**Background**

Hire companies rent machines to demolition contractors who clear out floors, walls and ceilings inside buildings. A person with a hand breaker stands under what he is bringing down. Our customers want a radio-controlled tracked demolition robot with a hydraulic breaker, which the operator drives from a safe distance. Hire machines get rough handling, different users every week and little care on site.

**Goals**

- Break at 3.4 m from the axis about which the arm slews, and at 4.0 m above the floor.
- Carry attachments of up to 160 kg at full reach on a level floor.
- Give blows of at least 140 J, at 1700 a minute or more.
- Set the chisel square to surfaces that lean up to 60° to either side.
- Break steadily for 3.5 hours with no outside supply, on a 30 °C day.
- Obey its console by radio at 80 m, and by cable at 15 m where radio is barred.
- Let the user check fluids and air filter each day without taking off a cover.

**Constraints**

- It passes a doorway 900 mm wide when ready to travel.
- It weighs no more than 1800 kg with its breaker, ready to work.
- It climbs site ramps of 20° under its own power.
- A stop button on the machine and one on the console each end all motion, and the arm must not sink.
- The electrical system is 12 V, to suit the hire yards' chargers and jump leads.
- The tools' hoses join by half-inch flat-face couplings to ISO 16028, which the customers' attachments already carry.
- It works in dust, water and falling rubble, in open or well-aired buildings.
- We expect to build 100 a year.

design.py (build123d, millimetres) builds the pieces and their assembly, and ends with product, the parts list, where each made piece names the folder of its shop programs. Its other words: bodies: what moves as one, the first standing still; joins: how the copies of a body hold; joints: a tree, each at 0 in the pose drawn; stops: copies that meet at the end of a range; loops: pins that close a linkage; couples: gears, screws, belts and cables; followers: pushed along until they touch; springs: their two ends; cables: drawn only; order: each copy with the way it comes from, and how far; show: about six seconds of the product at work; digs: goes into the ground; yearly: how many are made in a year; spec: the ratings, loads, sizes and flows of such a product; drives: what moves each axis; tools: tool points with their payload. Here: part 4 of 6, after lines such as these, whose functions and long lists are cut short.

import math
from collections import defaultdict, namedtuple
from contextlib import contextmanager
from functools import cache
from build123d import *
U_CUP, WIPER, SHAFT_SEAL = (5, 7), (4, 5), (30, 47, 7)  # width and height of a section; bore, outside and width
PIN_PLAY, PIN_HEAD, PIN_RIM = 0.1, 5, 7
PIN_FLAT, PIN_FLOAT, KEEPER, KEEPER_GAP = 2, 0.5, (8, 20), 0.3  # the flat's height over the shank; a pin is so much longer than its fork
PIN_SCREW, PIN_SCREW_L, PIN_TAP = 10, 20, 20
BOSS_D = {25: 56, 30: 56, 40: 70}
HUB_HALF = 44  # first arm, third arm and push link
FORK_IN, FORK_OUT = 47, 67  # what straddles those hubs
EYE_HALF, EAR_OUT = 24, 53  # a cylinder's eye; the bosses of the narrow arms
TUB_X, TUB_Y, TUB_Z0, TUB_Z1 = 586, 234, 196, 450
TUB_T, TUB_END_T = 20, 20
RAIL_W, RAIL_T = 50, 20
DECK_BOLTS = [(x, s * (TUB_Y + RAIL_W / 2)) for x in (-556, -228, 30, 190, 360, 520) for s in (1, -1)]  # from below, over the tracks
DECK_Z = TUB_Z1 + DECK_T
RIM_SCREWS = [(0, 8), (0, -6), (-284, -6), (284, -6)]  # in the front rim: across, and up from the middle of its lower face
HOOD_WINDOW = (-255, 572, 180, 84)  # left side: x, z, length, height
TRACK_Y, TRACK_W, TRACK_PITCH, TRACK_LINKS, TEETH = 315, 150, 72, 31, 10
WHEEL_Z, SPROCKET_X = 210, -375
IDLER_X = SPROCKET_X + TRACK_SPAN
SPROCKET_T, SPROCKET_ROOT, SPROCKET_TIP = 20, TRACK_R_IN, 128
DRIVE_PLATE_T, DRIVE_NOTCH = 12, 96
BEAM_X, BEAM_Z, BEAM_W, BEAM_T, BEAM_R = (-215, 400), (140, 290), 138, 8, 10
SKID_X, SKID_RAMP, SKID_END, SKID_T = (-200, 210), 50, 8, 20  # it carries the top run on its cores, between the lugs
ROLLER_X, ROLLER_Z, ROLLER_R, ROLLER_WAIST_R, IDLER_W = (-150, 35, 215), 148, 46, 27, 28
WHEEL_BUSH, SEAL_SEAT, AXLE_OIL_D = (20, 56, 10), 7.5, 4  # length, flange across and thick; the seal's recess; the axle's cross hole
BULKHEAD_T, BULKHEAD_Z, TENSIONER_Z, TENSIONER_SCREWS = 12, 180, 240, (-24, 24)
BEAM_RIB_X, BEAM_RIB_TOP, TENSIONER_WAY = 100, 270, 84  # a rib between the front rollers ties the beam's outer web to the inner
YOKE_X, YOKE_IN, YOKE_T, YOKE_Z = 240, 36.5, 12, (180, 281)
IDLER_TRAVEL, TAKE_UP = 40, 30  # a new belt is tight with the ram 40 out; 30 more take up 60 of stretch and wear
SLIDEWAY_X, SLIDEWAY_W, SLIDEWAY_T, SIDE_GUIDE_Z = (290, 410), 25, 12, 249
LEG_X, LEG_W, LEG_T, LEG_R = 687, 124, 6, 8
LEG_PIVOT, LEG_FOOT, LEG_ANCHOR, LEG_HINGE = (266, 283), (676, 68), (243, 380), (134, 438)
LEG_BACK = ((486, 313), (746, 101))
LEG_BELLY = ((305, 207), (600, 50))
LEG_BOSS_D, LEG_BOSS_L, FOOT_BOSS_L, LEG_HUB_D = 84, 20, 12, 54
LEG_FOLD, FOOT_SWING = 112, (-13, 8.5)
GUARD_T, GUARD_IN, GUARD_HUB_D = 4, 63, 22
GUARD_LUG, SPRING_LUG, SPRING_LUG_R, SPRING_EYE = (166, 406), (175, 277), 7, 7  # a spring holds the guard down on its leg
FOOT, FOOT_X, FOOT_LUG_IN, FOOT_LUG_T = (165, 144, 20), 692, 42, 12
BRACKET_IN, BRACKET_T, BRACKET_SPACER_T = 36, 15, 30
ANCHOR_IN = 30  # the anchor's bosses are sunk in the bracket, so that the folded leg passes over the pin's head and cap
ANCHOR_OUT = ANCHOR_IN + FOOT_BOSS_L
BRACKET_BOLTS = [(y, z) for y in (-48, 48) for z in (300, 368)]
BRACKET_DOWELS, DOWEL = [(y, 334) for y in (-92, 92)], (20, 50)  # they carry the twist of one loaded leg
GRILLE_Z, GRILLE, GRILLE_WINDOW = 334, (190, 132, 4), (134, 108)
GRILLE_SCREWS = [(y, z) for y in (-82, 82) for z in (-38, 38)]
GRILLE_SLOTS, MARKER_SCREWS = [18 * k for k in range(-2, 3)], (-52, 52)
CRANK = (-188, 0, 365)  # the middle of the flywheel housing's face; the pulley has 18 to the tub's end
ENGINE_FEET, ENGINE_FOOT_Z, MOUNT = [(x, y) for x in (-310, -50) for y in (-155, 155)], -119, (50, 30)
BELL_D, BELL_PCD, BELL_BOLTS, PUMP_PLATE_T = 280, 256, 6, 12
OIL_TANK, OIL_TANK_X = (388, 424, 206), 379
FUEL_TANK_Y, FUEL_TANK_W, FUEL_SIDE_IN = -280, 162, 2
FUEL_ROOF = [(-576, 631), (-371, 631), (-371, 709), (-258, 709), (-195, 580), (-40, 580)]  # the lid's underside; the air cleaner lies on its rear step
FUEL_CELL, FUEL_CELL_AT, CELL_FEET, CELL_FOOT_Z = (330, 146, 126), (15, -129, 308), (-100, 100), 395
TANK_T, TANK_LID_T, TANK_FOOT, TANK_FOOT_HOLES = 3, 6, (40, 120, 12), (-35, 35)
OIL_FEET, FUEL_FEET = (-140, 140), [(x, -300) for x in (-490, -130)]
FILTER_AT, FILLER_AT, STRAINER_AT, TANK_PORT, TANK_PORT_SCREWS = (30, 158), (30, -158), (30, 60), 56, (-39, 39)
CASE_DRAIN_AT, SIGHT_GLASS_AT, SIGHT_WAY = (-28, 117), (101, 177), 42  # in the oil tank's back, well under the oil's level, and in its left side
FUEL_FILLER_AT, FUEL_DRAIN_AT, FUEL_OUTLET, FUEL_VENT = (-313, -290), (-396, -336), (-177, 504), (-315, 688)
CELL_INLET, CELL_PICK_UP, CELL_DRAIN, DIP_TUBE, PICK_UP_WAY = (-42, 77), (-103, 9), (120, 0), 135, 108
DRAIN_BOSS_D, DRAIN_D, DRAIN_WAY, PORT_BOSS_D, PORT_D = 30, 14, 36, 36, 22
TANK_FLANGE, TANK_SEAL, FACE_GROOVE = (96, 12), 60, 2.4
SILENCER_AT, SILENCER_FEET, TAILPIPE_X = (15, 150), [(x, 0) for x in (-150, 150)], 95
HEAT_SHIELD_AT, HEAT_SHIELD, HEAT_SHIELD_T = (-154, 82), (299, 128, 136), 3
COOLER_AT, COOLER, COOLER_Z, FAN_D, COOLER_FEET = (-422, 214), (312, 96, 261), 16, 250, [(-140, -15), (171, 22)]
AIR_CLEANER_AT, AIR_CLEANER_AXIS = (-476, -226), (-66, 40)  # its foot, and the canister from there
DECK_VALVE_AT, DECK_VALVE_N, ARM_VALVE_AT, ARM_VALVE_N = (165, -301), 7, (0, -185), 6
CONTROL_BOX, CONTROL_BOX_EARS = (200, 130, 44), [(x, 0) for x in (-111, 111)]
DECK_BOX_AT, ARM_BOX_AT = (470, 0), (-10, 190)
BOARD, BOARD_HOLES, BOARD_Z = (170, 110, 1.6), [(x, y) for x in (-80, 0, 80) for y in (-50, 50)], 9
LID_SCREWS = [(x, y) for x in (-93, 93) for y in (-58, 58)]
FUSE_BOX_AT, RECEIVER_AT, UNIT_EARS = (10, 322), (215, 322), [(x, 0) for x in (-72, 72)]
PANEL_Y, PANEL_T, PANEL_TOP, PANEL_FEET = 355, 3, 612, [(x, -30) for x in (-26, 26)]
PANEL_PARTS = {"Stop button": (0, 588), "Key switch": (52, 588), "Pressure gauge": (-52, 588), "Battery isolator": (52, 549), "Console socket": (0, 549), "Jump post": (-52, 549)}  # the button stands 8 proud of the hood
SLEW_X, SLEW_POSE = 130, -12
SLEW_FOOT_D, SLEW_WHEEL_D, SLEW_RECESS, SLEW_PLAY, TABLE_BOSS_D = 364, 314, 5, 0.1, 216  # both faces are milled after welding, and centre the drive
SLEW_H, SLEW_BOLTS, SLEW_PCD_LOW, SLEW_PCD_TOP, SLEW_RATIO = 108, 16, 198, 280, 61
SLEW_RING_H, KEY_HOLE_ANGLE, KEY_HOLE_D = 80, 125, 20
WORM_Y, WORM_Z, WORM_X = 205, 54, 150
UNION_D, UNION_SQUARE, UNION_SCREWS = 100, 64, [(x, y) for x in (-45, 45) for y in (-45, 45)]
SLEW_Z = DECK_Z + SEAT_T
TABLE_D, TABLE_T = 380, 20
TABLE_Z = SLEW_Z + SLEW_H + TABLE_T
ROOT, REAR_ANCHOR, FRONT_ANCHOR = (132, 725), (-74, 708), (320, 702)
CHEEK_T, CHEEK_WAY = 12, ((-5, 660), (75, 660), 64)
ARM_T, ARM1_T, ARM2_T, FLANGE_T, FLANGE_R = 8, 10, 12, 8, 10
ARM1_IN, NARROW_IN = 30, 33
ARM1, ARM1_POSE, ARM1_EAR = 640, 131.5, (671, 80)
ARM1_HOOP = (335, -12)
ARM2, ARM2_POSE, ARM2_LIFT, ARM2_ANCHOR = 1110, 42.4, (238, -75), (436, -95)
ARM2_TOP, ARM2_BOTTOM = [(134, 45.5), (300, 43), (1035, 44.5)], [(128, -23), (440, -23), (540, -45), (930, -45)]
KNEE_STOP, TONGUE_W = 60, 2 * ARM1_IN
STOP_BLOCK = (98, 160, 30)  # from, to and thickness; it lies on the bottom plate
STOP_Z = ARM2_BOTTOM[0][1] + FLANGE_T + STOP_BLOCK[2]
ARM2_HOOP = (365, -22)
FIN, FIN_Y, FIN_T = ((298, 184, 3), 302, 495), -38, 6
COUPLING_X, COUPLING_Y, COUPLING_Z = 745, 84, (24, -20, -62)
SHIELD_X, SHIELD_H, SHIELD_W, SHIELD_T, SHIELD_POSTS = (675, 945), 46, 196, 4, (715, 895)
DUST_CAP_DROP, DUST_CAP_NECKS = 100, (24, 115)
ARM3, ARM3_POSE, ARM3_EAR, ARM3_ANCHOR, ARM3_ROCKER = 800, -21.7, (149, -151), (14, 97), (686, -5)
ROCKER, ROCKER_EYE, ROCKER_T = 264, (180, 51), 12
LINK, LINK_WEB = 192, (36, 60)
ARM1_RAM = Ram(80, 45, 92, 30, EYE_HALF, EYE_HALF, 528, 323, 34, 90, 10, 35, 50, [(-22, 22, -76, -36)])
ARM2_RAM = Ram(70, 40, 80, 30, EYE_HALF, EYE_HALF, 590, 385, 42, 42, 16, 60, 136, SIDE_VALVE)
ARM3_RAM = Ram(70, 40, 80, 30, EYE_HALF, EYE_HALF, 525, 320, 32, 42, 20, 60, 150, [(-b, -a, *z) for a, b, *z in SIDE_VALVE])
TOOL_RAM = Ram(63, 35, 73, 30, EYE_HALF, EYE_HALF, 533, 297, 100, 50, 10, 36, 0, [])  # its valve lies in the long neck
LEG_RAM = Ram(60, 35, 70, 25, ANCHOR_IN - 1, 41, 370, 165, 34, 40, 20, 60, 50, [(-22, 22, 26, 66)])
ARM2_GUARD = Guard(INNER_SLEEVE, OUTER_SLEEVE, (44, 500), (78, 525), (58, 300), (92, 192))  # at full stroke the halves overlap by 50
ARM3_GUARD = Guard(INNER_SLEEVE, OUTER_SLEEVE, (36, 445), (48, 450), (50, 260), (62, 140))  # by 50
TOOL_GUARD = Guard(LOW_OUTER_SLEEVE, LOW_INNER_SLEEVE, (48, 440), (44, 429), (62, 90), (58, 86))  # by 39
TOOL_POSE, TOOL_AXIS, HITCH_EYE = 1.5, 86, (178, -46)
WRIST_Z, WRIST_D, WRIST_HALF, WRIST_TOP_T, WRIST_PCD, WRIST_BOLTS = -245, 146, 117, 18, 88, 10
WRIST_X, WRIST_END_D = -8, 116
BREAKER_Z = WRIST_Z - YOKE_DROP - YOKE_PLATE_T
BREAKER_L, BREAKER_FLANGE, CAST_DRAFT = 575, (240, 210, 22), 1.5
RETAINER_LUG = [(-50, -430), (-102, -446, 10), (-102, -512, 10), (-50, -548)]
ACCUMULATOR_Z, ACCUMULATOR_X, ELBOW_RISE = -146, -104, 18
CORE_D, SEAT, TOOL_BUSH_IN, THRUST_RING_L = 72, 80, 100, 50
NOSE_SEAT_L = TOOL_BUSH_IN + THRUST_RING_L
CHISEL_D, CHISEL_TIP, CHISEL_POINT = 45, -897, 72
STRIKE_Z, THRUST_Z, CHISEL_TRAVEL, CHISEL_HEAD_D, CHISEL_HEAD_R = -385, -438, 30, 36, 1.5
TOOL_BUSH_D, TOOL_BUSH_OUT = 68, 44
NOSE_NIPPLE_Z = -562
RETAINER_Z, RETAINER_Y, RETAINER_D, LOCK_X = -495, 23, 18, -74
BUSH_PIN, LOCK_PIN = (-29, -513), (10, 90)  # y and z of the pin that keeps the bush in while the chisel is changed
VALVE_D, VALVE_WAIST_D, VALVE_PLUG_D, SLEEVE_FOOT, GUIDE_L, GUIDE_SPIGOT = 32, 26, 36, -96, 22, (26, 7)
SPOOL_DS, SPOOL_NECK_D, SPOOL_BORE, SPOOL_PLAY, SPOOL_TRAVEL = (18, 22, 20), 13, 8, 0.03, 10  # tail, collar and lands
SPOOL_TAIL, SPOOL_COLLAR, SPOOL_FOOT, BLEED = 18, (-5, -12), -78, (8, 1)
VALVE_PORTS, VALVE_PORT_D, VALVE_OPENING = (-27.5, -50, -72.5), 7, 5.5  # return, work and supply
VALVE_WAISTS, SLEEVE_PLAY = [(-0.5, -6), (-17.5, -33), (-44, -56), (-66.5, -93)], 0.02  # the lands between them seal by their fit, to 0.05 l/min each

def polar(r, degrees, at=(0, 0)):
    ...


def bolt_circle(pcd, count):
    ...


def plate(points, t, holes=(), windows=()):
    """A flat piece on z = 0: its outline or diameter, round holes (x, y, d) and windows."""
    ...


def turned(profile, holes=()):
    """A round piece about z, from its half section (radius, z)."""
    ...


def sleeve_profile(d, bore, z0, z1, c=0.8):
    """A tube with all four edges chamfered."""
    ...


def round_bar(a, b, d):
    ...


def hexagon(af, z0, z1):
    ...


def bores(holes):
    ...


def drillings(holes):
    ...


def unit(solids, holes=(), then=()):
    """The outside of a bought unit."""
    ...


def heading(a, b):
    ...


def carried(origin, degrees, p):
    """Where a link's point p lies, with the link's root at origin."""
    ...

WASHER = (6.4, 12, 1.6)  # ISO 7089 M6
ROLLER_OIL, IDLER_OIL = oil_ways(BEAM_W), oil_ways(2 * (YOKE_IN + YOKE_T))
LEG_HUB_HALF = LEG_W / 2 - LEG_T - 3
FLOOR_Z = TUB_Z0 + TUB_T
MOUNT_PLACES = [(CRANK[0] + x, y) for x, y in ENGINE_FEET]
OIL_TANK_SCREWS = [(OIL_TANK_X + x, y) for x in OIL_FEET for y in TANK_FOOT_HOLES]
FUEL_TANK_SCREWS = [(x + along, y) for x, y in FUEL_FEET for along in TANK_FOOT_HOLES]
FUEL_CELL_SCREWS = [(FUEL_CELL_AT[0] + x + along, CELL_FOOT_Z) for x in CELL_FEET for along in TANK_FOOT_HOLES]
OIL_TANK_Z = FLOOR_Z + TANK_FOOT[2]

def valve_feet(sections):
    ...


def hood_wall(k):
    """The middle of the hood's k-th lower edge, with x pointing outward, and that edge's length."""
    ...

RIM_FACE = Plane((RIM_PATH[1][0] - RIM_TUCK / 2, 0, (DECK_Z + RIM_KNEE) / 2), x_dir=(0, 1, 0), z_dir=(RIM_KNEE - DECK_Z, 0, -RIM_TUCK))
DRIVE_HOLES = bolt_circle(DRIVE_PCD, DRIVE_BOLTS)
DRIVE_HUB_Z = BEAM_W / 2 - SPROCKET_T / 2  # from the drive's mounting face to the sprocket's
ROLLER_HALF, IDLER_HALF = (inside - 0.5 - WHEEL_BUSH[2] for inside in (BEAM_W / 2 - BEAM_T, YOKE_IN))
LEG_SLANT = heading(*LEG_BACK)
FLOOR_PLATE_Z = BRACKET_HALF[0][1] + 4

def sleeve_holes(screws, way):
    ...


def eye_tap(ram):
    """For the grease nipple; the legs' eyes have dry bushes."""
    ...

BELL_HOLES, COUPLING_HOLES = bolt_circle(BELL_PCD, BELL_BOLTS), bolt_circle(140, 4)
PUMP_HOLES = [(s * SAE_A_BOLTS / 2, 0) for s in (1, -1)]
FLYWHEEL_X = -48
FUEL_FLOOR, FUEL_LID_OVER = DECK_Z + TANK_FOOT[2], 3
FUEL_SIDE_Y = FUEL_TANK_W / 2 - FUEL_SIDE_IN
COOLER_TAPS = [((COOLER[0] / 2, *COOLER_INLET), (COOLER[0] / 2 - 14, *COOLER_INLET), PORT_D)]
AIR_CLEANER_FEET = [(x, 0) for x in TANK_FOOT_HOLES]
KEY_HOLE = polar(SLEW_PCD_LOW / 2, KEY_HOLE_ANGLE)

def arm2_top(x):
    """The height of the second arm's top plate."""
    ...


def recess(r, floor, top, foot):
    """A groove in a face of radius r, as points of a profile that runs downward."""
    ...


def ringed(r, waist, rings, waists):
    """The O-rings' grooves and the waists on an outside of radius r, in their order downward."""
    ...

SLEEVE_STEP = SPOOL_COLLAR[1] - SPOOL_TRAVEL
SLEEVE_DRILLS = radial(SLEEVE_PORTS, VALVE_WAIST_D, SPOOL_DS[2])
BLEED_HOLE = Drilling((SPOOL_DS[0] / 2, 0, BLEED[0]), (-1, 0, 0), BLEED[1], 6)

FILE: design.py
def make_valve_sleeve(holes=SLEEVE_DRILLS):
    r, seat, top, collar, land = (VALVE_D - SLEEVE_PLAY) / 2, GUIDE_SPIGOT[0] / 2, GUIDE_SPIGOT[1], SPOOL_DS[1] / 2, SPOOL_DS[2] / 2
    outside = [(r - 0.5, top), (r, top - 0.5), *ringed(r, VALVE_WAIST_D / 2, (), VALVE_WAISTS), (r, SLEEVE_FOOT + 1), (r - 1, SLEEVE_FOOT)]
    bore = [(seat + 0.5, top), (seat, top - 0.5), (seat, 0), (collar, 0), (collar, SLEEVE_STEP), (land, SLEEVE_STEP), (land, SLEEVE_FOOT + 0.5), (land + 0.5, SLEEVE_FOOT)]
    return turned(outside + bore[::-1], drillings(holes))


def make_valve_spool(holes=(BLEED_HOLE,)):
    """Drawn on the return side. The supply passes through it, and so presses on both its ends."""
    tail, collar, land = ((d - SPOOL_PLAY) / 2 for d in SPOOL_DS)
    b, edge = SPOOL_BORE / 2, VALVE_PORT_D / 2
    neck = VALVE_PORTS[0] - edge + VALVE_OPENING, VALVE_PORTS[2] + edge - VALVE_OPENING + SPOOL_TRAVEL
    outside = [(tail - 0.5, SPOOL_TAIL), (tail, SPOOL_TAIL - 0.5), (tail, SPOOL_COLLAR[0]), (collar, SPOOL_COLLAR[0]), (collar, SPOOL_COLLAR[1]), (land, SPOOL_COLLAR[1])]
    return turned([*outside, *recess(land, SPOOL_NECK_D / 2, *neck), (land, SPOOL_FOOT + 0.5), (land - 0.5, SPOOL_FOOT), (b, SPOOL_FOOT), (b, SPOOL_TAIL)], drillings(holes))


def make_spool_guide():
    r, spigot, b, step = (VALVE_D - 0.2) / 2, (GUIDE_SPIGOT[0] - SPOOL_PLAY) / 2, SPOOL_DS[0] / 2, GUIDE_SPIGOT[1]
    return turned([(0, GUIDE_L), (r - 1, GUIDE_L), (r, GUIDE_L - 1), (r, step), (spigot, step), (spigot, 0.5), (spigot - 0.5, 0), (b + 0.5, 0), (b, 0.5), (b, SPOOL_TAIL), (0, SPOOL_TAIL)])


def make_tool_bush():
    top, face, foot, b = TOOL_BUSH_IN - BREAKER_L, -BREAKER_L, -BREAKER_L - TOOL_BUSH_OUT, CHISEL_D / 2 + 0.2
    r, out = SEAT / 2 - 0.05, TOOL_BUSH_D / 2
    profile = [(b + 1, top), (r - 1, top), (r, top - 1), (r, face), (out, face), (out, foot + 8), (out - 5, foot), (b + 1, foot), (b, foot + 1), (b, top - 1)]
    pins = [((-SEAT, y, z), (SEAT, y, z), d + 0.5) for y, z, d in ((RETAINER_Y, RETAINER_Z, RETAINER_D), (*BUSH_PIN, LOCK_PIN[0]))]
    return turned(profile, bores([*pins, ((-SEAT, 0, NOSE_NIPPLE_Z), (0, 0, NOSE_NIPPLE_Z), 6)]))


def make_thrust_ring():
    """It takes the feed force from the chisel's shoulder into the body."""
    top, foot = NOSE_SEAT_L - BREAKER_L, TOOL_BUSH_IN - BREAKER_L
    r, b, neck = SEAT / 2 - 0.05, CHISEL_D / 2 + 0.2, CHISEL_HEAD_D / 2 + 0.5
    cone = [(x, THRUST_Z + CHISEL_D / 2 - x) for x in (b, neck)]
    return turned([(neck, top), (r - 1, top), (r, top - 1), (r, foot + 1), (r - 1, foot), (b + 1, foot), (b, foot + 1), *cone])


# The flat runs out in a radius at each end: the blow passes no notch, and the retainer bears across the run-out
CHISEL_FLAT = (RETAINER_Z - RETAINER_D / 2 - CHISEL_TRAVEL - 3, RETAINER_Z + RETAINER_D / 2 + 0.2)
CHISEL_FLAT_Y, RUN_OUT_R = RETAINER_Y - RETAINER_D / 2 - 0.5, 10


def make_chisel():
    r, head, top, shoulder = CHISEL_D / 2, CHISEL_HEAD_D / 2, STRIKE_Z - CHISEL_TRAVEL, THRUST_Z - CHISEL_TRAVEL
    low, high = CHISEL_FLAT
    flat = Plane.YZ.offset(-r) * plate([(CHISEL_FLAT_Y, low, RUN_OUT_R), (CHISEL_D, low), (CHISEL_D, high), (CHISEL_FLAT_Y, high, RUN_OUT_R)], CHISEL_D)
    return turned([(0, top), (head - 2, top), (head, top - 2), (head, shoulder + r - head, CHISEL_HEAD_R), (r, shoulder), (r, CHISEL_TIP + CHISEL_POINT), (1.5, CHISEL_TIP), (0, CHISEL_TIP)], [flat])


RETAINER_L, RETAINER_SUNK = 134, 4
RETAINER_LOCK = LOCK_X - RETAINER_LUG[1][0] - RETAINER_SUNK


def make_tool_retainer():
    r = RETAINER_D / 2
    return turned([(0, 0), (r - 1, 0), (r, 1), (r, RETAINER_L - 2), (r - 2, RETAINER_L), (0, RETAINER_L)], [round_bar((0, -r, RETAINER_LOCK), (0, r, RETAINER_LOCK), 10.2)])


def make_lock_pin():
    return turned(sleeve_profile(LOCK_PIN[0] + 0.04, 6, 0, LOCK_PIN[1], 0.5))


def make_accumulator():
    return turned([(0, -18), (12, -18), (12, 0), (26, 0), (26, 4), (60, 4), (66, 8), (66, 20, 6), (44, 40, 40), (0, 44)], [hexagon(17, 34, 45)])


def make_port_elbow():
    x, z = polar(52, 180 - ELBOW_RISE, (0, 20))
    return unit([round_bar((0, 0, -14), (0, 0, 0), 16), hexagon(20, 0, 12), round_bar((0, 0, 12), (0, 0, 30), 19), round_bar((0, 0, 20), (x, 0, z), 18)])


# ================================================================ Where each copy lies, what holds it, and the order of assembly

places, bodies = defaultdict(list), defaultdict(list, frame=[])
joins, joints, stops, loops, couples, followers, springs, drives, cables = ([] for _ in range(9))
screw_kinds, benches = {}, [[]]
UP, WORLD = (0, 0, 1), Location()


def point(at, x=0, y=0, z=0):
    return [round(v, 3) for v in (at * Pos(x, y, z)).position]


def way(at, x=0, y=0, z=0):
    return [round(v, 6) for v in ((at * Pos(x, y, z)).position - at.position).normalized()]


def copy_of(name, body, at):
    places[name].append(at)
    bodies[body].append(f"{name}-{len(places[name])}")
    return bodies[body][-1]


def put(copies, source=UP, travel=1500, **words):
    """One step of the order: the copies come from that direction."""
    step = {"put": list(copies), **words}
    benches[-1].append(step if words or not benches[-1] else {**step, "from": list(source), "travel": travel})


def fit(name, body, at, source=None, travel=1500):
    """A copy and its step; it comes along its own z unless another direction is given."""
    copy = copy_of(name, body, at)
    put([copy], source or way(at, z=1), travel)
    return copy


@contextmanager
def built_aside(name, source=UP, travel=2500, **words):
    benches.append([])
    yield
    steps = benches.pop()
    benches[-1].append({"group": name, "steps": steps})
    put(["@" + name], source, travel, **words)
    if len(benches[-1]) == 2:
        benches[-1][-1] = {"put": ["@" + name]}


def weld(copy, *others):
    joins.extend([copy, other, "weld"] for other in others)
    return copy


def screws(standard, d, length, body, ats, path=None):
    name = {"ISO4017": "Hexagon bolt", "ISO4762": "Cap screw", "ISO7380": "Button screw"}[standard] + f" M{d}x{length}"
    screw_kinds[name] = (standard, d, length)
    rows = defaultdict(list)
    for at in ats:
        rows[tuple(way(at, z=1))].append(copy_of(name, body, at))
    for source, copies in rows.items():
        put(copies, path=path) if path else put(copies, source, length + 12)


def washers(body, ats, path=None):
    """Under whatever bears on a formed shell; gives the places on top of them."""
    rows = defaultdict(list)
    for at in ats:
        rows[tuple(way(at, z=1))].append(copy_of("Washer", body, at))
    for source, copies in rows.items():
        put(copies, path=path) if path else put(copies, source, 10)
    return [at * Pos(0, 0, WASHER[2]) for at in ats]


def nuts(d, body, ats, **words):
    put([copy_of(f"Nut M{d}", body, at) for at in ats], way(ats[0], z=1), 25, **words)


def pattern(at, points, z=0, flip=False):
    return [at * Pos(x, y, z) * Rot(180 * flip, 0, 0) for x, y in points]


def link(parent, origin, degrees):
    """A link's frame: x along it, y across the arm."""
    return parent * Pos(origin[0], 0, origin[1]) * Rot(0, -degrees, 0)


def upright(frame, y):
    """For a plate drawn in x and y that stands in the frame's x and z, from y downward."""
    return frame * Pos(0, y, 0) * Rot(90, 0, 0)


def across(frame, p, y, side):
    """For a round piece at p whose z points to that side."""
    return frame * Pos(p[0], y, p[1]) * Rot(-90 * side, 0, 0)


def pair(name, body, frame, inner, t):
    """Two like plates, one on each side."""
    return [fit(name, body, upright(frame, inner + t if s > 0 else -inner), way(frame, y=s)) for s in (1, -1)]


def halves(kind, body, at):
    left = fit(f"Left {kind} half", body, at)
    return [left, weld(fit(f"Right {kind} half", body, at, way(at, y=-1)), left)]


def keeper(body, frame, p, half, on, side=1, pin_d=30, name="Pin keeper"):
    """It is welded on the face that a pin's head lies on."""
    weld(fit(name, body, across(frame, p, side * half, side) * Pos(pin_d / 2 + PIN_FLAT + KEEPER_GAP + KEEPER[0] / 2, 0, 0), travel=30), on)


def bosses(kind, body, frame, p, inner, plates, outer=None, side=1, **words):
    """A boss in each plate; with the fork's outer half width, the pin's keeper on that side too."""
    ends = [weld(fit(kind, body, across(frame, p, s * inner, s)), wall) for s, wall in zip((1, -1), plates)]
    if outer:
        keeper(body, frame, p, outer, ends[side < 0], side, **words)


def hub_at(name, body, frame, p, nipple):
    """A hub, turned so that its nipple points at that angle."""
    at = link(frame, p, nipple) * Rot(90, 0, 0)
    return fit(name, body, at), at


def capped_nipple(body, at):
    nipple = fit("Grease nipple", body, at, travel=30)
    joins.append([fit("Nipple cap", body, at, travel=15), nipple, "snap"])


def dress_hub(body, seat, at, pin_d, half=HUB_HALF, d=None):
    for turn in (0, 180):
        joins.append([fit("Large bush" if pin_d == 40 else "Small bush", body, at * Rot(turn, 0, 0) * Pos(0, 0, half), travel=45), seat, "press"])
    capped_nipple(body, at * Pos((d or BOSS_D[pin_d]) / 2, 0, 0) * Rot(0, 90, 0))


def sealed_wheel(name, body, at, half):
    seat = fit(name, body, at)
    for turn in (0, 180):
        end = at * Rot(turn, 0, 0) * Pos(0, 0, half)
        flanged = fit("Wheel bush", body, end, travel=45)
        seal = fit("Shaft seal", body, end * Pos(0, 0, WHEEL_BUSH[2] - SEAL_SEAT + SHAFT_SEAL[2]) * Rot(180, 0, 0), way(end, z=1), 20)
        joins.extend([[flanged, seat, "press"], [seal, flanged, "press"]])
    return seat


def screwed_in(name, frame, hole, sunk=0, body="breaker"):
    mouth = Vector(hole.mouth) + Vector(hole.way) * sunk
    fit(name, body, frame * Plane(mouth, x_dir=UP if hole.way[0] else (1, 0, 0), z_dir=-Vector(hole.way)).location, travel=150)


def pinned(name, cap_name, body, frame, p, half, side=1):
    """A headed pin from that side, and its cap and screw from the other; gives the pin's place."""
    at, far = across(frame, p, side * half, -side), across(frame, p, -side * (half + PIN_FLOAT), -side)
    fit(name, body, at, way(frame, y=side), 2 * half + 10)
    fit(cap_name, body, far, travel=15)
    screws("ISO7380", *((6, 16) if cap_name == "Small cap" else (PIN_SCREW, PIN_SCREW_L)), body, [far * Pos(0, 0, PIN_HEAD)])
    return at


def hinge(name, on, moves, frame, p, **words):
    """A positive turn raises the frame's x."""
    joints.append({"name": name, "type": "hinge", "on": on, "moves": moves, "at": point(frame, p[0], 0, p[1]), "axis": way(frame, y=-1), **words})


def cylinder(kind, name, ram, frame, a, b, on, works, source, guard=None, under=False):
    """A cylinder pinned to the body `on` at a and to the body `works` at b, with its guard."""
    base, length = link(frame, a, heading(a, b)) * Rot(180 * under, 0, 0), math.dist(a, b)
    tip, tube_body, rod_body = base * Pos(length, 0, 0), f"{name} barrel", f"{name} rod"
    with built_aside(f"{name} unit", source, 600):
        parts = [copy_of(f"{kind} cylinder barrel", tube_body, base), copy_of(f"{kind} cylinder rod", rod_body, tip)]
        put(parts)
        for body, at in ((tube_body, base), (rod_body, tip)):
            for mouth, *_ in eye_tap(ram):
                capped_nipple(body, at * Pos(*mouth))
        if guard:
            sleeves = [("barrel", tube_body, base, guard.on_barrel, guard.barrel_screws, 1), ("rod", rod_body, tip, guard.on_rod, guard.rod_screws, -1)]
            for part, body, at, section, row, sign in sorted(sleeves, key=lambda s: s[3]):
                fit(f"{kind} {part} guard", body, at * Pos(0, 0, section[1]), travel=200)
                screws("ISO7380", 6, 8, body, pattern(at, sleeve_holes(row, sign), section[1]))
    hinge(f"{name} swing", on, tube_body, frame, a)
    joints.append({"name": f"{name} stroke", "type": "slide", "on": tube_body, "moves": rod_body, "at": point(tip), "axis": way(base, x=1), "range": [round(ram.closed - length, 1), round(ram.closed + ram.stroke - length, 1)]})
    loops.append({"between": [rod_body, works], "at": point(tip), "axis": way(frame, y=-1)})
    return parts


def drive(joint, by, rated, speed, **words):
    """rated is at the working pressure, 19 MPa unless said; the relief valve opens a tenth higher and gives the peak."""
    drives.append({"joint": joint, "by": by, "rated": rated, "peak": round(rated * 21 / 19, -1), "speed": speed, "brake": True, **words})


# ---- Tub with its track frames: MAG welded
SIDES = {1: "left", -1: "right"}
FACING_X, DOWN = Plane.YZ.location, Rot(180, 0, 0)
with built_aside("tub"):
    belly = fit("Belly plate", "frame", Pos(0, 0, TUB_Z0))
    tub_sides = [weld(fit(f"{hand.title()} tub side", "frame", upright(WORLD, s * TUB_Y + TUB_T * (s < 0)), (0, s, 0)), belly) for s, hand in SIDES.items()]
    weld(fit("Heat shield", "frame", Pos(*HEAT_SHIELD_AT, FLOOR_Z + HEAT_SHIELD[2] / 2) * Rot(-90, 0, 0), UP), belly)
    for turn in (0, 180):
        face = Rot(0, 0, turn) * Pos(TUB_X, 0, 0) * FACING_X
        tub_end = weld(fit("Tub end", "frame", face), belly, *tub_sides)
        joins.extend([fit("Dowel", "frame", at, travel=60), tub_end, "press"] for at in pattern(face, BRACKET_DOWELS))
    for s, side, drive_plate in zip(SIDES, tub_sides, pair("Drive plate", "frame", WORLD, TUB_Y, DRIVE_PLATE_T)):
        track = Pos(0, s * TRACK_Y, 0)
        weld(drive_plate, side)
        weld(fit("Deck rail", "frame", Pos(0, s * (TUB_Y + RAIL_W / 2), TUB_Z1 - RAIL_T)), side)
        with built_aside(f"{SIDES[s]} track frame", (0, s, 0)):
            beam = halves("beam", "frame", track * Pos(0, 0, BEAM_Z[1]))
            weld(fit("Beam bulkhead", "frame", track * Pos(BEAM_X[0] - BULKHEAD_T, 0, 0) * FACING_X, (-1, 0, 0)), *beam)
            weld(fit("Beam rib", "frame", track * Pos(BEAM_RIB_X, 0, 0) * FACING_X, (0, 0, -1)), *beam)
            weld(fit("Track skid", "frame", upright(track, SKID_T / 2), UP), *beam)
            for x in ROLLER_X:
                keeper("frame", track, (x, ROLLER_Z), BEAM_W / 2, beam[s < 0], s, name="Black pin keeper")
            for k, half in zip(SIDES, beam):
                guide = upright(track, k * (BEAM_W / 2 - BEAM_T) + SLIDEWAY_T * (k < 0)) * Pos(sum(SLIDEWAY_X) / 2, SIDE_GUIDE_Z)
                weld(fit("Slideway", "frame", guide, (0, 0, -1)), half)
                weld(fit("Slideway", "frame", track * Pos(sum(SLIDEWAY_X) / 2, k * (BEAM_W / 2 - BEAM_T - SLIDEWAY_W / 2), YOKE_Z[0] - SLIDEWAY_T), (0, 0, -1)), half)
        weld(beam[s > 0], drive_plate)

# ---- Running gear
for s, hand in SIDES.items():
    track = Pos(0, s * TRACK_Y, 0)
    for k, x in enumerate(ROLLER_X, 1):
        body, at = f"{hand} roller {k}", across(track, (x, ROLLER_Z), 0, s)
        with built_aside(f"{body} unit", (0, 0, -1), 300):
            sealed_wheel("Track roller", body, at, ROLLER_HALF)
        screwed_in("Taper plug M10", pinned("Roller axle", "Pin cap", "frame", track, (x, ROLLER_Z), BEAM_W / 2, s), ROLLER_OIL[0], 0.5, "frame")
        hinge(body, "frame", body, track, (x, ROLLER_Z))
    ends = [track * Pos(x, 0, 0) * FACING_X for x in (BEAM_X[0] - BULKHEAD_T, YOKE_X)]
    holes, sliding = [(y, TENSIONER_Z) for y in TENSIONER_SCREWS], f"{hand} idler yoke"
    with built_aside(f"{hand} idler and tensioner", (1, 0, 0)):
        yoke = fit("Idler yoke", sliding, ends[1] * Pos(0, 0, -YOKE_T))
        forks = [weld(fork, yoke) for fork in pair("Idler fork", sliding, track, YOKE_IN, YOKE_T)]
        keeper(sliding, track, (IDLER_X, WHEEL_Z), YOKE_IN + YOKE_T, forks[s < 0], s, name="Black pin keeper")
        at = track * Pos(BEAM_X[0], 0, TENSIONER_Z) * Rot(180 * (s < 0), 0, 0)
        tensioner = [copy_of("Tensioner barrel", "frame", at), copy_of("Tensioner ram", sliding, at)]
        put(tensioner, (-1, 0, 0))
        screws("ISO4762", 10, 25, sliding, pattern(ends[1], holes))
        with built_aside(f"{hand} idler unit", (1, 0, 0)):
            idler = sealed_wheel("Idler", f"{hand} idler", across(track, (IDLER_X, WHEEL_Z), 0, s), IDLER_HALF)
        screwed_in("Taper plug M10", pinned("Idler axle", "Pin cap", sliding, track, (IDLER_X, WHEEL_Z), YOKE_IN + YOKE_T, s), IDLER_OIL[0], 0.5, sliding)
    screws("ISO4762", 10, 25, "frame", pattern(ends[0], holes, 0, True))
    face = track * Pos(SPROCKET_X, -s * BEAM_W / 2, WHEEL_Z) * Rot(90, 0, 0) * Rot(0, 180 * (s > 0), 0)
    motor = [copy_of("Travel drive case", "frame", face), copy_of("Travel drive hub", f"{hand} sprocket", face)]
    put(motor, (0, s, 0))
    for rise in (400, -400):
        heads = [at for at in pattern(face, DRIVE_HOLES, -DRIVE_PLATE_T, True) if (at.position.Z - WHEEL_Z) * rise > 0]
        screws("ISO4762", 10, 25, "frame", heads, [(0, -s * 100, 0), (0, 0, rise)])
    sprocket = fit("Sprocket", f"{hand} sprocket", face * Pos(0, 0, DRIVE_HUB_Z))
    screws("ISO4762", 10, 35, f"{hand} sprocket", pattern(face, DRIVE_HOLES, DRIVE_HUB_Z + SPROCKET_T))
    belt = copy_of("Rubber track", "frame", track * Pos(SPROCKET_X, 0, WHEEL_Z))
    put([belt], in_place="wound")  # it is levered on with the idler drawn back, which leaves it 80 slack; grease then pushes the idler out until the belt stops it
    joints.append({"name": f"{hand} idler slide", "type": "slide", "on": "frame", "moves": sliding, "at": point(track, YOKE_X, 0, TENSIONER_Z), "axis": (1, 0, 0), "range": [-IDLER_TRAVEL, 0], "holds_by": tensioner})
    stops += [{"joint": f"{hand} idler slide", "at": end, "between": meet} for end, meet in ((-IDLER_TRAVEL, tensioner), (0, [idler, belt]))]
    hinge(f"{hand} track", "frame", f"{hand} sprocket", track, (SPROCKET_X, WHEEL_Z))
    hinge(f"{hand} idler", sliding, f"{hand} idler", track, (IDLER_X, WHEEL_Z))
    couples.append({"follows": f"{hand} idler", "drive": f"{hand} track", "between": [idler, sprocket], "belt": belt})
    drive(f"{hand} track", motor, 900, 555)  # the torque in low gear, the speed in high

# ---- Into the tub: oil tank, engine, pump, silencer, fuel cell


def tank(kind, trough_at, ends, lid_at):
    """A trough, two end walls and a lid, welded tight to each other all round."""
    trough = fit(f"{kind} trough", "frame", trough_at, UP)
    walls = [weld(fit(f"{kind} {end}", "frame", at, UP), trough) for end, at in ends.items()]
    return trough, *walls, weld(fit(f"{kind} lid", "frame", lid_at), trough, *walls)


def box_tank(kind, size, at):
    """at is the middle of the trough's underside."""
    ends = {"front": size[0] / 2 - TANK_LID_T - 3, "back": 3 - size[0] / 2}
    return tank(kind, at * Rot(180, 0, 0), {end: at * Pos(x, 0, 0) * FACING_X for end, x in ends.items()}, at * Pos(0, 0, size[2]))


def on_back(size, at, p):
    """A place on a box tank's back, with z pointing out of it and x up."""
    return at * Pos(3 - size[0] / 2, *p) * Rot(0, -90, 0)


def welded_on(wall, name, *ats):
    """Feet, flanges and bosses; z points away from the wall."""
    for at in ats:
        weld(fit(name, "frame", at), wall)


def in_boss(wall, at, d, name):
    welded_on(wall, "Port boss" if d == PORT_D else "Drain boss", at)
    fit(name, "frame", at * Pos(0, 0, TANK_FOOT[2]), travel=30)


def on_tank(name, mouth):
    at = mouth * Pos(0, 0, TANK_FLANGE[1])
    fit(f"O-ring {TANK_SEAL}", "frame", at * Pos(0, 0, FACE_GROOVE / 2), travel=200)
    fit(name, "frame", at, travel=200)
    screws("ISO4762", 6, 16, "frame", pattern(at, [(x, 0) for x in TANK_PORT_SCREWS], 6))


DRAIN_PLUG = f"Screw plug M{DRAIN_D}"
oil_tank = Pos(OIL_TANK_X, 0, OIL_TANK_Z)
oil_ports = {name: oil_tank * Pos(*at, OIL_TANK[2] + TANK_LID_T) for name, at in (("Return filter", FILTER_AT), ("Filler cap", FILLER_AT))}
suction_port, case_drain = on_back(OIL_TANK, oil_tank, STRAINER_AT) * Rot(0, 0, 90), on_back(OIL_TANK, oil_tank, CASE_DRAIN_AT)
sight_glass = across(oil_tank, SIGHT_GLASS_AT, OIL_TANK[1] / 2, 1)

with built_aside("oil tank"):
    trough, _, back, lid = box_tank("Oil tank", OIL_TANK, oil_tank)
    welded_on(trough, "Tank foot", *pattern(oil_tank, [(x, 0) for x in OIL_FEET], 0, True))
    welded_on(trough, "Port boss", sight_glass * Pos(0, 0, -TANK_FOOT[2]))
    welded_on(lid, "Tank flange", *oil_ports.values())
    welded_on(back, "Tank flange", suction_port)
    in_boss(trough, oil_tank * DOWN, DRAIN_D, DRAIN_PLUG)
    in_boss(back, case_drain, PORT_D, "Drain manifold")
    on_tank("Suction strainer", suction_port)
screws("ISO4017", 10, 30, "frame", pattern(WORLD, OIL_TANK_SCREWS, TUB_Z0, True))
fit("Sight glass", "frame", sight_glass, travel=60)

crank = Pos(*CRANK)
bell = crank * FACING_X
with built_aside("power unit"):
    engine = fit("Diesel engine", "frame", crank)
    fit("Flywheel coupling", "frame", bell * Pos(0, 0, FLYWHEEL_X))
    screws("ISO4762", 8, 20, "frame", pattern(bell, COUPLING_HOLES, FLYWHEEL_X + 10))
    fit("Pump plate", "frame", bell)
    screws("ISO4017", 10, 30, "frame", pattern(bell, BELL_HOLES, PUMP_PLATE_T))
    fit("Piston pump", "frame", bell * Pos(0, 0, PUMP_PLATE_T))
    screws("ISO4762", 10, 25, "frame", pattern(bell, PUMP_HOLES, PUMP_PLATE_T + 13))
    put([copy_of("Engine mount", "frame", Pos(x, y, FLOOR_Z)) for x, y in MOUNT_PLACES], (0, 0, -1))
    screws("ISO4017", 10, 20, "frame", pattern(crank, ENGINE_FEET, ENGINE_FOOT_Z + 10))
screws("ISO4017", 10, 30, "frame", pattern(WORLD, MOUNT_PLACES, TUB_Z0, True))
fit("Silencer", "frame", Pos(*SILENCER_AT, FLOOR_Z))
screws("ISO4762", 8, 16, "frame", pattern(Pos(*SILENCER_AT, FLOOR_Z), SILENCER_FEET, 5))
fuel_cell = Pos(*FUEL_CELL_AT)
pick_up, cell_inlet = fuel_cell * Pos(*CELL_PICK_UP, FUEL_CELL[2] + TANK_LID_T) * Rot(0, 0, 180), on_back(FUEL_CELL, fuel_cell, CELL_INLET)
with built_aside("fuel cell"):
    trough, _, back, lid = box_tank("Fuel cell", FUEL_CELL, fuel_cell)
    welded_on(trough, "Tank foot", *(across(fuel_cell, (x, CELL_FOOT_Z - FUEL_CELL_AT[2]), -FUEL_CELL[1] / 2, -1) * Rot(0, 0, 90) for x in CELL_FEET))
    welded_on(lid, "Tank flange", pick_up)
    in_boss(trough, fuel_cell * Pos(*CELL_DRAIN) * DOWN, DRAIN_D, DRAIN_PLUG)
    in_boss(back, cell_inlet, PORT_D, f"Hose elbow M{PORT_D}")
    on_tank("Fuel pick-up", pick_up)
screws("ISO4017", 10, 30, "frame", [across(WORLD, p, -TUB_Y, -1) for p in FUEL_CELL_SCREWS])

# ---- Deck, with the slew drive and what stands round it
deck, slew = Pos(0, 0, DECK_Z), Pos(SLEW_X, 0, SLEW_Z)
turret = Pos(SLEW_X, 0, 0) * Rot(0, 0, SLEW_POSE)


def control_box(body, at, screw_length):
    fit("Control box", body, at, travel=300)
    screws("ISO4762", 6, screw_length, body, pattern(at, CONTROL_BOX_EARS, 4))
    fit("Valve driver board", body, at * Pos(0, 0, BOARD_Z))
    screws("ISO4762", 3, 8, body, pattern(at, BOARD_HOLES, BOARD_Z + BOARD[2]))
    fit("Control box lid", body, at * Pos(0, 0, CONTROL_BOX[2]))
    screws("ISO4762", 4, 12, body, pattern(at, LID_SCREWS, CONTROL_BOX[2] + 3))


def on_deck(name, at, feet, d, foot_t, length):
    fit(name, "frame", deck * Pos(*at))
    screws("ISO4762", d, length, "frame", pattern(deck * Pos(*at), feet, foot_t), [(0, 0, 400)])


with built_aside("deck"):
    deck_plate = fit("Deck plate", "frame", Pos(0, 0, TUB_Z1))
    weld(fit("Slew seat", "frame", deck * Pos(SLEW_X, 0, 0)), deck_plate)
    for k, name in enumerate(("Right rim", "Right corner rim", "Front rim", "Left corner rim", "Left rim", "Rear rim")):
        weld(fit(name, "frame", hood_wall(k)[0]), deck_plate)
    screws("ISO7380", 6, 8, "frame", pattern(hood_wall(2)[0] * RIM_FACE.location, RIM_SCREWS))
    put([copy_of("Union body", "frame", deck * Pos(SLEW_X, 0, 0)), copy_of("Union spindle", "turret", turret * deck)])
    screws("ISO4762", 8, 20, "frame", pattern(deck * Pos(SLEW_X, 0, 0), UNION_SCREWS, 12))
    worm_axis = slew * Pos(0, WORM_Y, WORM_Z) * FACING_X
    motor_face = worm_axis * Pos(0, 0, -WORM_X) * Rot(0, 180, 0)
    gearing = [copy_of("Slew housing", "frame", slew), copy_of("Slew wheel", "turret", turret * Pos(0, 0, SLEW_Z)), copy_of("Slew worm", "worm", worm_axis)]
    put(gearing)
    screws("ISO4762", 12, 110, "frame", pattern(slew, bolt_circle(SLEW_PCD_LOW, SLEW_BOLTS), SLEW_RING_H))
    slew_motor = [copy_of("Slew motor case", "frame", motor_face), copy_of("Slew motor shaft", "worm", motor_face)]
    put(slew_motor, (-1, 0, 0), 70)
    screws("ISO4762", 10, 30, "frame", pattern(motor_face, PUMP_HOLES, 13))
    fuel_tank, air_cleaner = Pos(0, FUEL_TANK_Y, 0), Pos(*AIR_CLEANER_AT, FUEL_ROOF[0][1] + TANK_T + TANK_FOOT[2])
    fuel_filler = Pos(*FUEL_FILLER_AT, FUEL_ROOF[2][1] + TANK_T)
    fuel_outlet, fuel_vent = (across(fuel_tank, p, FUEL_SIDE_Y, 1) * Rot(0, 0, 90) for p in (FUEL_OUTLET, FUEL_VENT))
    with built_aside("fuel tank"):
        trough, _, inner, lid = tank("Fuel tank", fuel_tank, {"side": upright(fuel_tank, TANK_T - FUEL_SIDE_Y), "inner side": upright(fuel_tank, FUEL_SIDE_Y)}, fuel_tank)
        welded_on(trough, "Tank foot", *(at * Rot(0, 0, 90) for at in pattern(WORLD, FUEL_FEET, FUEL_FLOOR, True)))
        welded_on(lid, "Tank foot", air_cleaner * Pos(0, 0, -TANK_FOOT[2]) * Rot(0, 0, 90))
        welded_on(lid, "Tank flange", fuel_filler)
        in_boss(trough, Pos(*FUEL_DRAIN_AT, FUEL_FLOOR) * DOWN, DRAIN_D, DRAIN_PLUG)
        for at, d in ((fuel_outlet, PORT_D), (fuel_vent, DRAIN_D)):
            in_boss(inner, at, d, f"Hose elbow M{d}")
        on_tank("Filler cap", fuel_filler)
    screws("ISO4017", 10, 30, "frame", pattern(WORLD, FUEL_TANK_SCREWS, TUB_Z1, True))
screws("ISO4017", 12, 35, "frame", pattern(WORLD, DECK_BOLTS, TUB_Z1 - RAIL_T, True))  # they end inside the deck, since the cooler stands over one
for name, at in oil_ports.items():
    on_tank(name, at)
fit("Air cleaner", "frame", air_cleaner)
screws("ISO4762", 10, 16, "frame", pattern(air_cleaner, AIR_CLEANER_FEET, 5))
on_deck("Deck valve bank", DECK_VALVE_AT, valve_feet(DECK_VALVE_N), 8, 50, 60)
on_deck("Fuse and relay box", FUSE_BOX_AT, UNIT_EARS, 6, 4, 12)
on_deck("Radio receiver", RECEIVER_AT, UNIT_EARS, 6, 4, 12)
deck_box = deck * Pos(*DECK_BOX_AT) * Rot(0, 0, -90)
control_box("frame", deck_box, 12)
panel = deck * Pos(HOOD_WINDOW[0], PANEL_Y, 0) * Rot(0, 0, 90)
with built_aside("service panel"):
    fit("Service panel", "frame", panel)
    for name, (x, z) in PANEL_PARTS.items():
        at = panel * Pos(0, -x, z - DECK_Z) * Rot(0, 90, 0)
        fit(name, "frame", at)
        fit("Panel nut", "frame", at * Pos(0, 0, -PANEL_T) * Rot(180, 0, 0))
screws("ISO4762", 6, 12, "frame", pattern(panel, [(y, -x) for x, y in PANEL_FEET], PANEL_T), [(0, 0, 400)])
on_deck("Cooler pack", COOLER_AT, COOLER_FEET, 8, 5, 16)
return_tee = deck * Pos(*COOLER_AT) * Pos(COOLER_TAPS[0][0]) * FACING_X * Rot(0, 0, 180)
fit("Return tee", "frame", return_tee, travel=25)
joints.append({"name": "slew", "type": "hinge", "on": "frame", "moves": "turret", "at": point(slew), "axis": UP})
joints.append({"name": "worm", "type": "hinge", "on": "frame", "moves": "worm", "at": point(worm_axis), "axis": (1, 0, 0)})
couples.append({"follows": "worm", "drive": "slew", "ratio": SLEW_RATIO, "between": [gearing[2], gearing[1]], "unit": True})
drive("slew", slew_motor, 2200, 36)  # 90 N m at 12.5 MPa, through a self-locking worm that passes on 40%

# ---- Outriggers: each end is built aside and bolted on
for turn, end in ((0, "front"), (180, "rear")):
    middle = Rot(0, 0, turn) * Pos(LEG_X, 0, 0)
    planes = {s: middle * Rot(0, 0, 90 * s) for s in SIDES}
    outward = way(middle, x=1)
    with built_aside(f"{end} outriggers", outward):
        back = fit("Bracket back", "frame", middle * Pos(-BRACKET_IN - BRACKET_T, 0, 0) * FACING_X)
        weld(fit("Bracket spacer", "frame", middle * Pos(-BRACKET_IN - BRACKET_T - BRACKET_SPACER_T, 0, 0) * FACING_X, way(middle, x=-1)), back)
        floor = weld(fit("Bracket floor", "frame", planes[1] * Pos(0, 0, FLOOR_PLATE_Z), outward), back)
        for s, plane in planes.items():
            weld(fit("Spring lug", "frame", upright(plane, GUARD_T / 2), UP), floor)
        front = weld(fit("Bracket face", "frame", middle * Pos(BRACKET_IN, 0, 0) * FACING_X), floor)
        seats = {s: hub_at("Leg hub", "frame", planes[s], LEG_PIVOT, -100) for s in SIDES}
        for s, plane in planes.items():
            weld(seats[s][0], back, front)
            weld(fit("Guard hub", "frame", across(plane, LEG_HINGE, 0, 1)), back, front)
            bosses("Anchor boss", "frame", plane, LEG_ANCHOR, ANCHOR_IN, (back, front)[::s], ANCHOR_OUT, s, pin_d=25, name="Black pin keeper")
        for s, plane in planes.items():
            name = f"{end} {SIDES[s if end == 'front' else -s]} leg"
            dress_hub("frame", *seats[s], 30, LEG_HUB_HALF, LEG_HUB_D)
            ram = cylinder("Leg", f"{name} cylinder", LEG_RAM, plane, LEG_ANCHOR, LEG_FOOT, "frame", name, way(plane, 1, 0, 1))
            pinned("Anchor pin", "Pin cap", "frame", plane, LEG_ANCHOR, ANCHOR_OUT, s)
            with built_aside(f"{name} shell", way(link(plane, LEG_ANCHOR, heading(LEG_ANCHOR, LEG_FOOT) + 6), x=1), 900):
                shell = halves("leg", name, link(plane, LEG_BACK[0], LEG_SLANT))
                at = link(plane, LEG_BELLY[0], heading(*LEG_BELLY)) * Pos(math.dist(*LEG_BELLY) / 2, 0, 0)
                weld(fit("Leg belly", name, at, way(at, z=-1)), *shell)
                bosses("Leg boss", name, plane, LEG_PIVOT, LEG_W / 2 - LEG_T, shell, LEG_W / 2 - LEG_T + LEG_BOSS_L, -s)
                bosses("Foot boss", name, plane, LEG_FOOT, LEG_W / 2 - LEG_T, shell, LEG_W / 2 - LEG_T + FOOT_BOSS_L, -s, pin_d=25)
            pinned("Leg pin", "Pin cap", name, plane, LEG_PIVOT, LEG_W / 2 - LEG_T + LEG_BOSS_L, -s)
            with built_aside(f"{name} foot unit", (0, 0, -1), 200):
                pad = fit("Foot pad", f"{name} foot", plane * Pos(FOOT_X, 0, 0))
                for lug in pair("Foot lug", f"{name} foot", plane, FOOT_LUG_IN, FOOT_LUG_T):
                    weld(lug, pad)
            pinned("Foot pin", "Pin cap", name, plane, LEG_FOOT, LEG_W / 2 - LEG_T + FOOT_BOSS_L, -s)
            with built_aside(f"{name} guard unit", UP, 300):
                roof = fit("Leg guard back", f"{name} guard", plane)
                for side in pair("Leg guard side", f"{name} guard", plane, GUARD_IN, GUARD_T):
                    weld(side, roof)
                weld(fit("Guard lug", f"{name} guard", upright(plane, GUARD_T / 2), (0, 0, -1), 100), roof)
            pinned("Guard pin", "Small cap", f"{name} guard", plane, LEG_HINGE, GUARD_IN + GUARD_T, s)
            hooks = [point(plane, x, 0, z) for x, z in (SPRING_LUG, GUARD_LUG)]
            spring = fit("Guard spring", "frame", link(plane, SPRING_LUG, heading(SPRING_LUG, GUARD_LUG)) * Rot(0, 90, 0), way(plane, x=-1), 40)
            springs.append({"copy": spring, "from": ["frame", hooks[0]], "to": [f"{name} guard", hooks[1]]})
            hinge(name, "frame", name, plane, LEG_PIVOT, range=[0, LEG_FOLD])
            hinge(f"{name} foot", name, f"{name} foot", plane, LEG_FOOT, range=FOOT_SWING, holds_by="load", after={name: 30})
            hinge(f"{name} guard", "frame", f"{name} guard", plane, LEG_HINGE, range=[0, 110])
            followers.append({"joint": f"{name} guard", "between": [roof, shell[0]], "toward": -1})
            drive(name, ram, 3450, 30)  # pushing, with the foot down
    screws("ISO4762", 16, 65, "frame", pattern(middle * Pos(-BRACKET_IN, 0, 0) * FACING_X, BRACKET_BOLTS))
    grille = middle * Pos(BRACKET_IN + BRACKET_T, 0, GRILLE_Z) * FACING_X
    with built_aside(f"{end} grille", outward, 100):
        fit("Grille", "frame", grille)
        fit("Marker lamp", "frame", grille, way(grille, z=-1))
        screws("ISO7380", 6, 16, "frame", pattern(grille, [(y, 0) for y in MARKER_SCREWS], GRILLE[2]))
    screws("ISO7380", 6, 12, "frame", pattern(grille, GRILLE_SCREWS, GRILLE[2]))

# ---- Turret
with built_aside("turret frame"):
    table = fit("Turret table", "turret", turret * Pos(0, 0, TABLE_Z - TABLE_T - SLEW_RECESS))
    cheeks = [weld(cheek, table) for cheek in pair("Turret cheek", "turret", turret, FORK_IN, CHEEK_T)]
    bosses("Main boss", "turret", turret, ROOT, FORK_IN, cheeks, FORK_OUT, pin_d=40)
    for p in (REAR_ANCHOR, FRONT_ANCHOR):
        bosses("Cylinder boss", "turret", turret, p, EYE_HALF + 0.5, cheeks, FORK_OUT)
screws("ISO4762", 12, 40, "turret", pattern(turret, bolt_circle(SLEW_PCD_TOP, SLEW_BOLTS), TABLE_Z))
fit(f"Taper plug M{KEY_HOLE_D}", "turret", turret * Pos(*KEY_HOLE, TABLE_Z - 1), travel=30)

# ---- Arm: each section is welded aside, bushed, and pinned on from the root outward
J3 = polar(ARM1, ARM1_POSE, ROOT)
J4 = polar(ARM2, ARM2_POSE, J3)
J5 = polar(ARM3, ARM3_POSE, J4)
ROCKER_PIN, LOW_PIN = carried(J4, ARM3_POSE, ARM3_ROCKER), carried(J5, TOOL_POSE, HITCH_EYE)
REACH = math.dist(ROCKER_PIN, LOW_PIN)
ROCKER_POSE = heading(ROCKER_PIN, LOW_PIN) + math.degrees(math.acos((ROCKER**2 + REACH**2 - LINK**2) / (2 * ROCKER * REACH)))
TOP_PIN = polar(ROCKER, ROCKER_POSE, ROCKER_PIN)
arm1, arm2, arm3, tool = link(turret, ROOT, ARM1_POSE), link(turret, J3, ARM2_POSE), link(turret, J4, ARM3_POSE), link(turret, J5, TOOL_POSE)
rocker, push_link = link(turret, ROCKER_PIN, ROCKER_POSE), link(turret, TOP_PIN, heading(TOP_PIN, LOW_PIN))


def box_section(body, frame, inner, side_name, flanges, t=ARM_T):
    """Two side plates with a top and a bottom plate between them."""
    first = fit(side_name, body, upright(frame, inner + t))
    plates = [weld(fit(name, body, frame, way(frame, y=-1)), first) for name in flanges]
    return [first, weld(fit(side_name, body, upright(frame, -inner)), *plates)], plates


def hoops(body, frame, p, half, sides):
    for s, side in zip(SIDES, sides):
        weld(fit("Hose hoop", body, across(frame, p, s * half, s) * Rot(0, 0, 90)), side)


first_ram = cylinder("First", "first cylinder", ARM1_RAM, turret, REAR_ANCHOR, carried(ROOT, ARM1_POSE, ARM1_EAR), "turret", "first arm", UP, under=True)
pinned("Link pin", "Pin cap", "turret", turret, REAR_ANCHOR, FORK_OUT)
with built_aside("first arm", way(arm1, 0.5, 0, -1)):
    sides, flanges = box_section("first arm", arm1, ARM1_IN, "First arm side", ("First arm front", "First arm back"), ARM1_T)
    tongue = weld(fit("Knee tongue", "first arm", upright(arm1, TONGUE_W / 2), way(arm1, x=1), 300), *sides, *flanges)
    seats = [hub_at("Main hub", "first arm", arm1, p, nipple) for p, nipple in (((0, 0), 180), ((ARM1, 0), -90))]
    weld(seats[1][0], tongue)
    bosses("Ear boss", "first arm", arm1, ARM1_EAR, EYE_HALF + 0.5, sides, EAR_OUT)
    hoops("first arm", arm1, ARM1_HOOP, ARM1_IN + ARM1_T, sides)
    for seat, at in seats:
        dress_hub("first arm", weld(seat, *sides), at, 40)
pinned("Main pin", "Large cap", "turret", turret, ROOT, FORK_OUT)
pinned("Ear pin", "Pin cap", "first arm", arm1, ARM1_EAR, EAR_OUT)
second_ram = cylinder("Second", "second cylinder", ARM2_RAM, turret, FRONT_ANCHOR, carried(J3, ARM2_POSE, ARM2_LIFT), "turret", "second arm", way(turret, 1, 0, 1), ARM2_GUARD, True)
pinned("Link pin", "Pin cap", "turret", turret, FRONT_ANCHOR, FORK_OUT)

with built_aside("second arm", way(arm2, z=1)):
    sides, (top_plate, bottom_plate) = box_section("second arm", arm2, FORK_IN, "Second arm side", ("Second arm top", "Second arm bottom"), ARM2_T)
    for p in ((0, 0), (ARM2, 0)):
        bosses("Main boss", "second arm", arm2, p, FORK_IN, sides, FORK_OUT, pin_d=40)
    for p in (ARM2_LIFT, ARM2_ANCHOR):
        bosses("Cylinder boss", "second arm", arm2, p, EYE_HALF + 0.5, sides, FORK_OUT)
    stop_block = weld(fit("Stop block", "second arm", arm2 * Pos(0, 0, STOP_Z - STOP_BLOCK[2]), way(arm2, x=-1), 250), *sides, bottom_plate)
    hoops("second arm", arm2, ARM2_HOOP, FORK_IN + ARM2_T, sides)
    weld(fit("Arm fin", "second arm", upright(arm2, FIN_Y + FIN_T), way(arm2, z=1)), top_plate)
    roof = link(arm2, (0, arm2_top(0)), heading(*ARM2_TOP[1:]))
    stands = [weld(fit("Shield post", "second arm", roof * Pos(x, 0, SHIELD_H / 2) * FACING_X, way(roof, z=1)), top_plate) for x in SHIELD_POSTS]
    for s, side in zip(SIDES, sides):
        weld(fit("Coupling bracket", "second arm", arm2 * Pos(COUPLING_X - ARM_T * (s > 0), 0, 0) * FACING_X * Rot(0, 180 * (s < 0), 0), way(arm2, y=s)), side)
    weld(fit("Coupling shield", "second arm", roof * Pos(0, 0, SHIELD_H + SHIELD_T)), *stands)
    for s in SIDES:
        for z in COUPLING_Z:
            at = arm2 * Pos(COUPLING_X, s * COUPLING_Y, z) * Rot(0, 90, 0)
            with built_aside(f"{SIDES[s]} coupling {z}", way(at, z=1), 80):
                coupling = fit("Quick coupling", "second arm", at)
                for neck, end in zip(DUST_CAP_NECKS, (-1, 1)) if s < 0 and z != COUPLING_Z[1] else ():
                    joins.append([fit("Dust cap", "second arm", at * Pos(0, 0, neck), way(at, z=end), 200), coupling, "snap"])  # its rubber ring is stretched over the neck
    third_ram = cylinder("Third", "third cylinder", ARM3_RAM, turret, carried(J3, ARM2_POSE, ARM2_ANCHOR), carried(J4, ARM3_POSE, ARM3_EAR), "second arm", "third arm", way(arm2, 0.5, 0, -1), ARM3_GUARD, True)
    pinned("Link pin", "Pin cap", "second arm", arm2, ARM2_ANCHOR, FORK_OUT)
for p, names in (((0, 0), ("Main pin", "Large cap")), (ARM2_LIFT, ("Link pin", "Pin cap"))):
    pinned(*names, "second arm", arm2, p, FORK_OUT)

with built_aside("third arm", way(arm2, x=1)):
    sides, _ = box_section("third arm", arm3, NARROW_IN, "Third arm side", ("Third arm top", "Third arm bottom"))
    seats = [hub_at("Main hub", "third arm", arm3, p, nipple) for p, nipple in (((0, 0), 180), ((ARM3, 0), 0))]
    small = hub_at("Link hub", "third arm", arm3, ARM3_ROCKER, 90)
    for p in (ARM3_EAR, ARM3_ANCHOR):
        bosses("Ear boss", "third arm", arm3, p, EYE_HALF + 0.5, sides, EAR_OUT)
    for seat, at in seats:
        dress_hub("third arm", weld(seat, *sides), at, 40)
    dress_hub("third arm", weld(small[0], *sides), small[1], 30)
pinned("Main pin", "Large cap", "second arm", arm2, (ARM2, 0), FORK_OUT)
pinned("Ear pin", "Pin cap", "third arm", arm3, ARM3_EAR, EAR_OUT)
tool_ram = cylinder("Tool", "tool cylinder", TOOL_RAM, turret, carried(J4, ARM3_POSE, ARM3_ANCHOR), carried(ROCKER_PIN, ROCKER_POSE, ROCKER_EYE), "third arm", "rockers", UP, TOOL_GUARD)
pinned("Ear pin", "Pin cap", "third arm", arm3, ARM3_ANCHOR, EAR_OUT)
for s, hand in SIDES.items():
    with built_aside(f"{hand} rocker", way(turret, y=s), 200):
        side = fit("Rocker", "rockers", upright(rocker, FORK_IN + ROCKER_T if s > 0 else -FORK_IN))
        for name, p, inner in (("Link boss", (0, 0), FORK_IN), ("Link boss", (ROCKER, 0), FORK_IN), ("Cylinder boss", ROCKER_EYE, EYE_HALF + 0.5)):
            end = weld(fit(name, "rockers", across(rocker, p, s * inner, s)), side)
            if s > 0:
                keeper("rockers", rocker, p, FORK_OUT, end)
for p in ((0, 0), ROCKER_EYE):
    pinned("Link pin", "Pin cap", "rockers", rocker, p, FORK_OUT)
with built_aside("push link", way(push_link, z=1)):
    web = fit("Push link web", "push link", upright(push_link, LINK_WEB[1] / 2))
    seats = [hub_at("Link hub", "push link", push_link, p, 80) for p in ((0, 0), (LINK, 0))]
    for seat, at in seats:
        dress_hub("push link", weld(seat, web), at, 30)
pinned("Link pin", "Pin cap", "rockers", rocker, (ROCKER, 0), FORK_OUT)

# ---- Hitch, wrist and breaker
on_axis, front_eye = tool * Pos(TOOL_AXIS, 0, 0), link(tool, HITCH_EYE, 180)
wrist, breaker = on_axis * Pos(WRIST_X, 0, WRIST_Z), on_axis * Pos(0, 0, BREAKER_Z)


def o_rings(bore, frame, zs, end):
    for z in zs:
        fit(f"O-ring {bore:g}", "breaker", frame * Pos(0, 0, z), way(frame, z=end), 260)
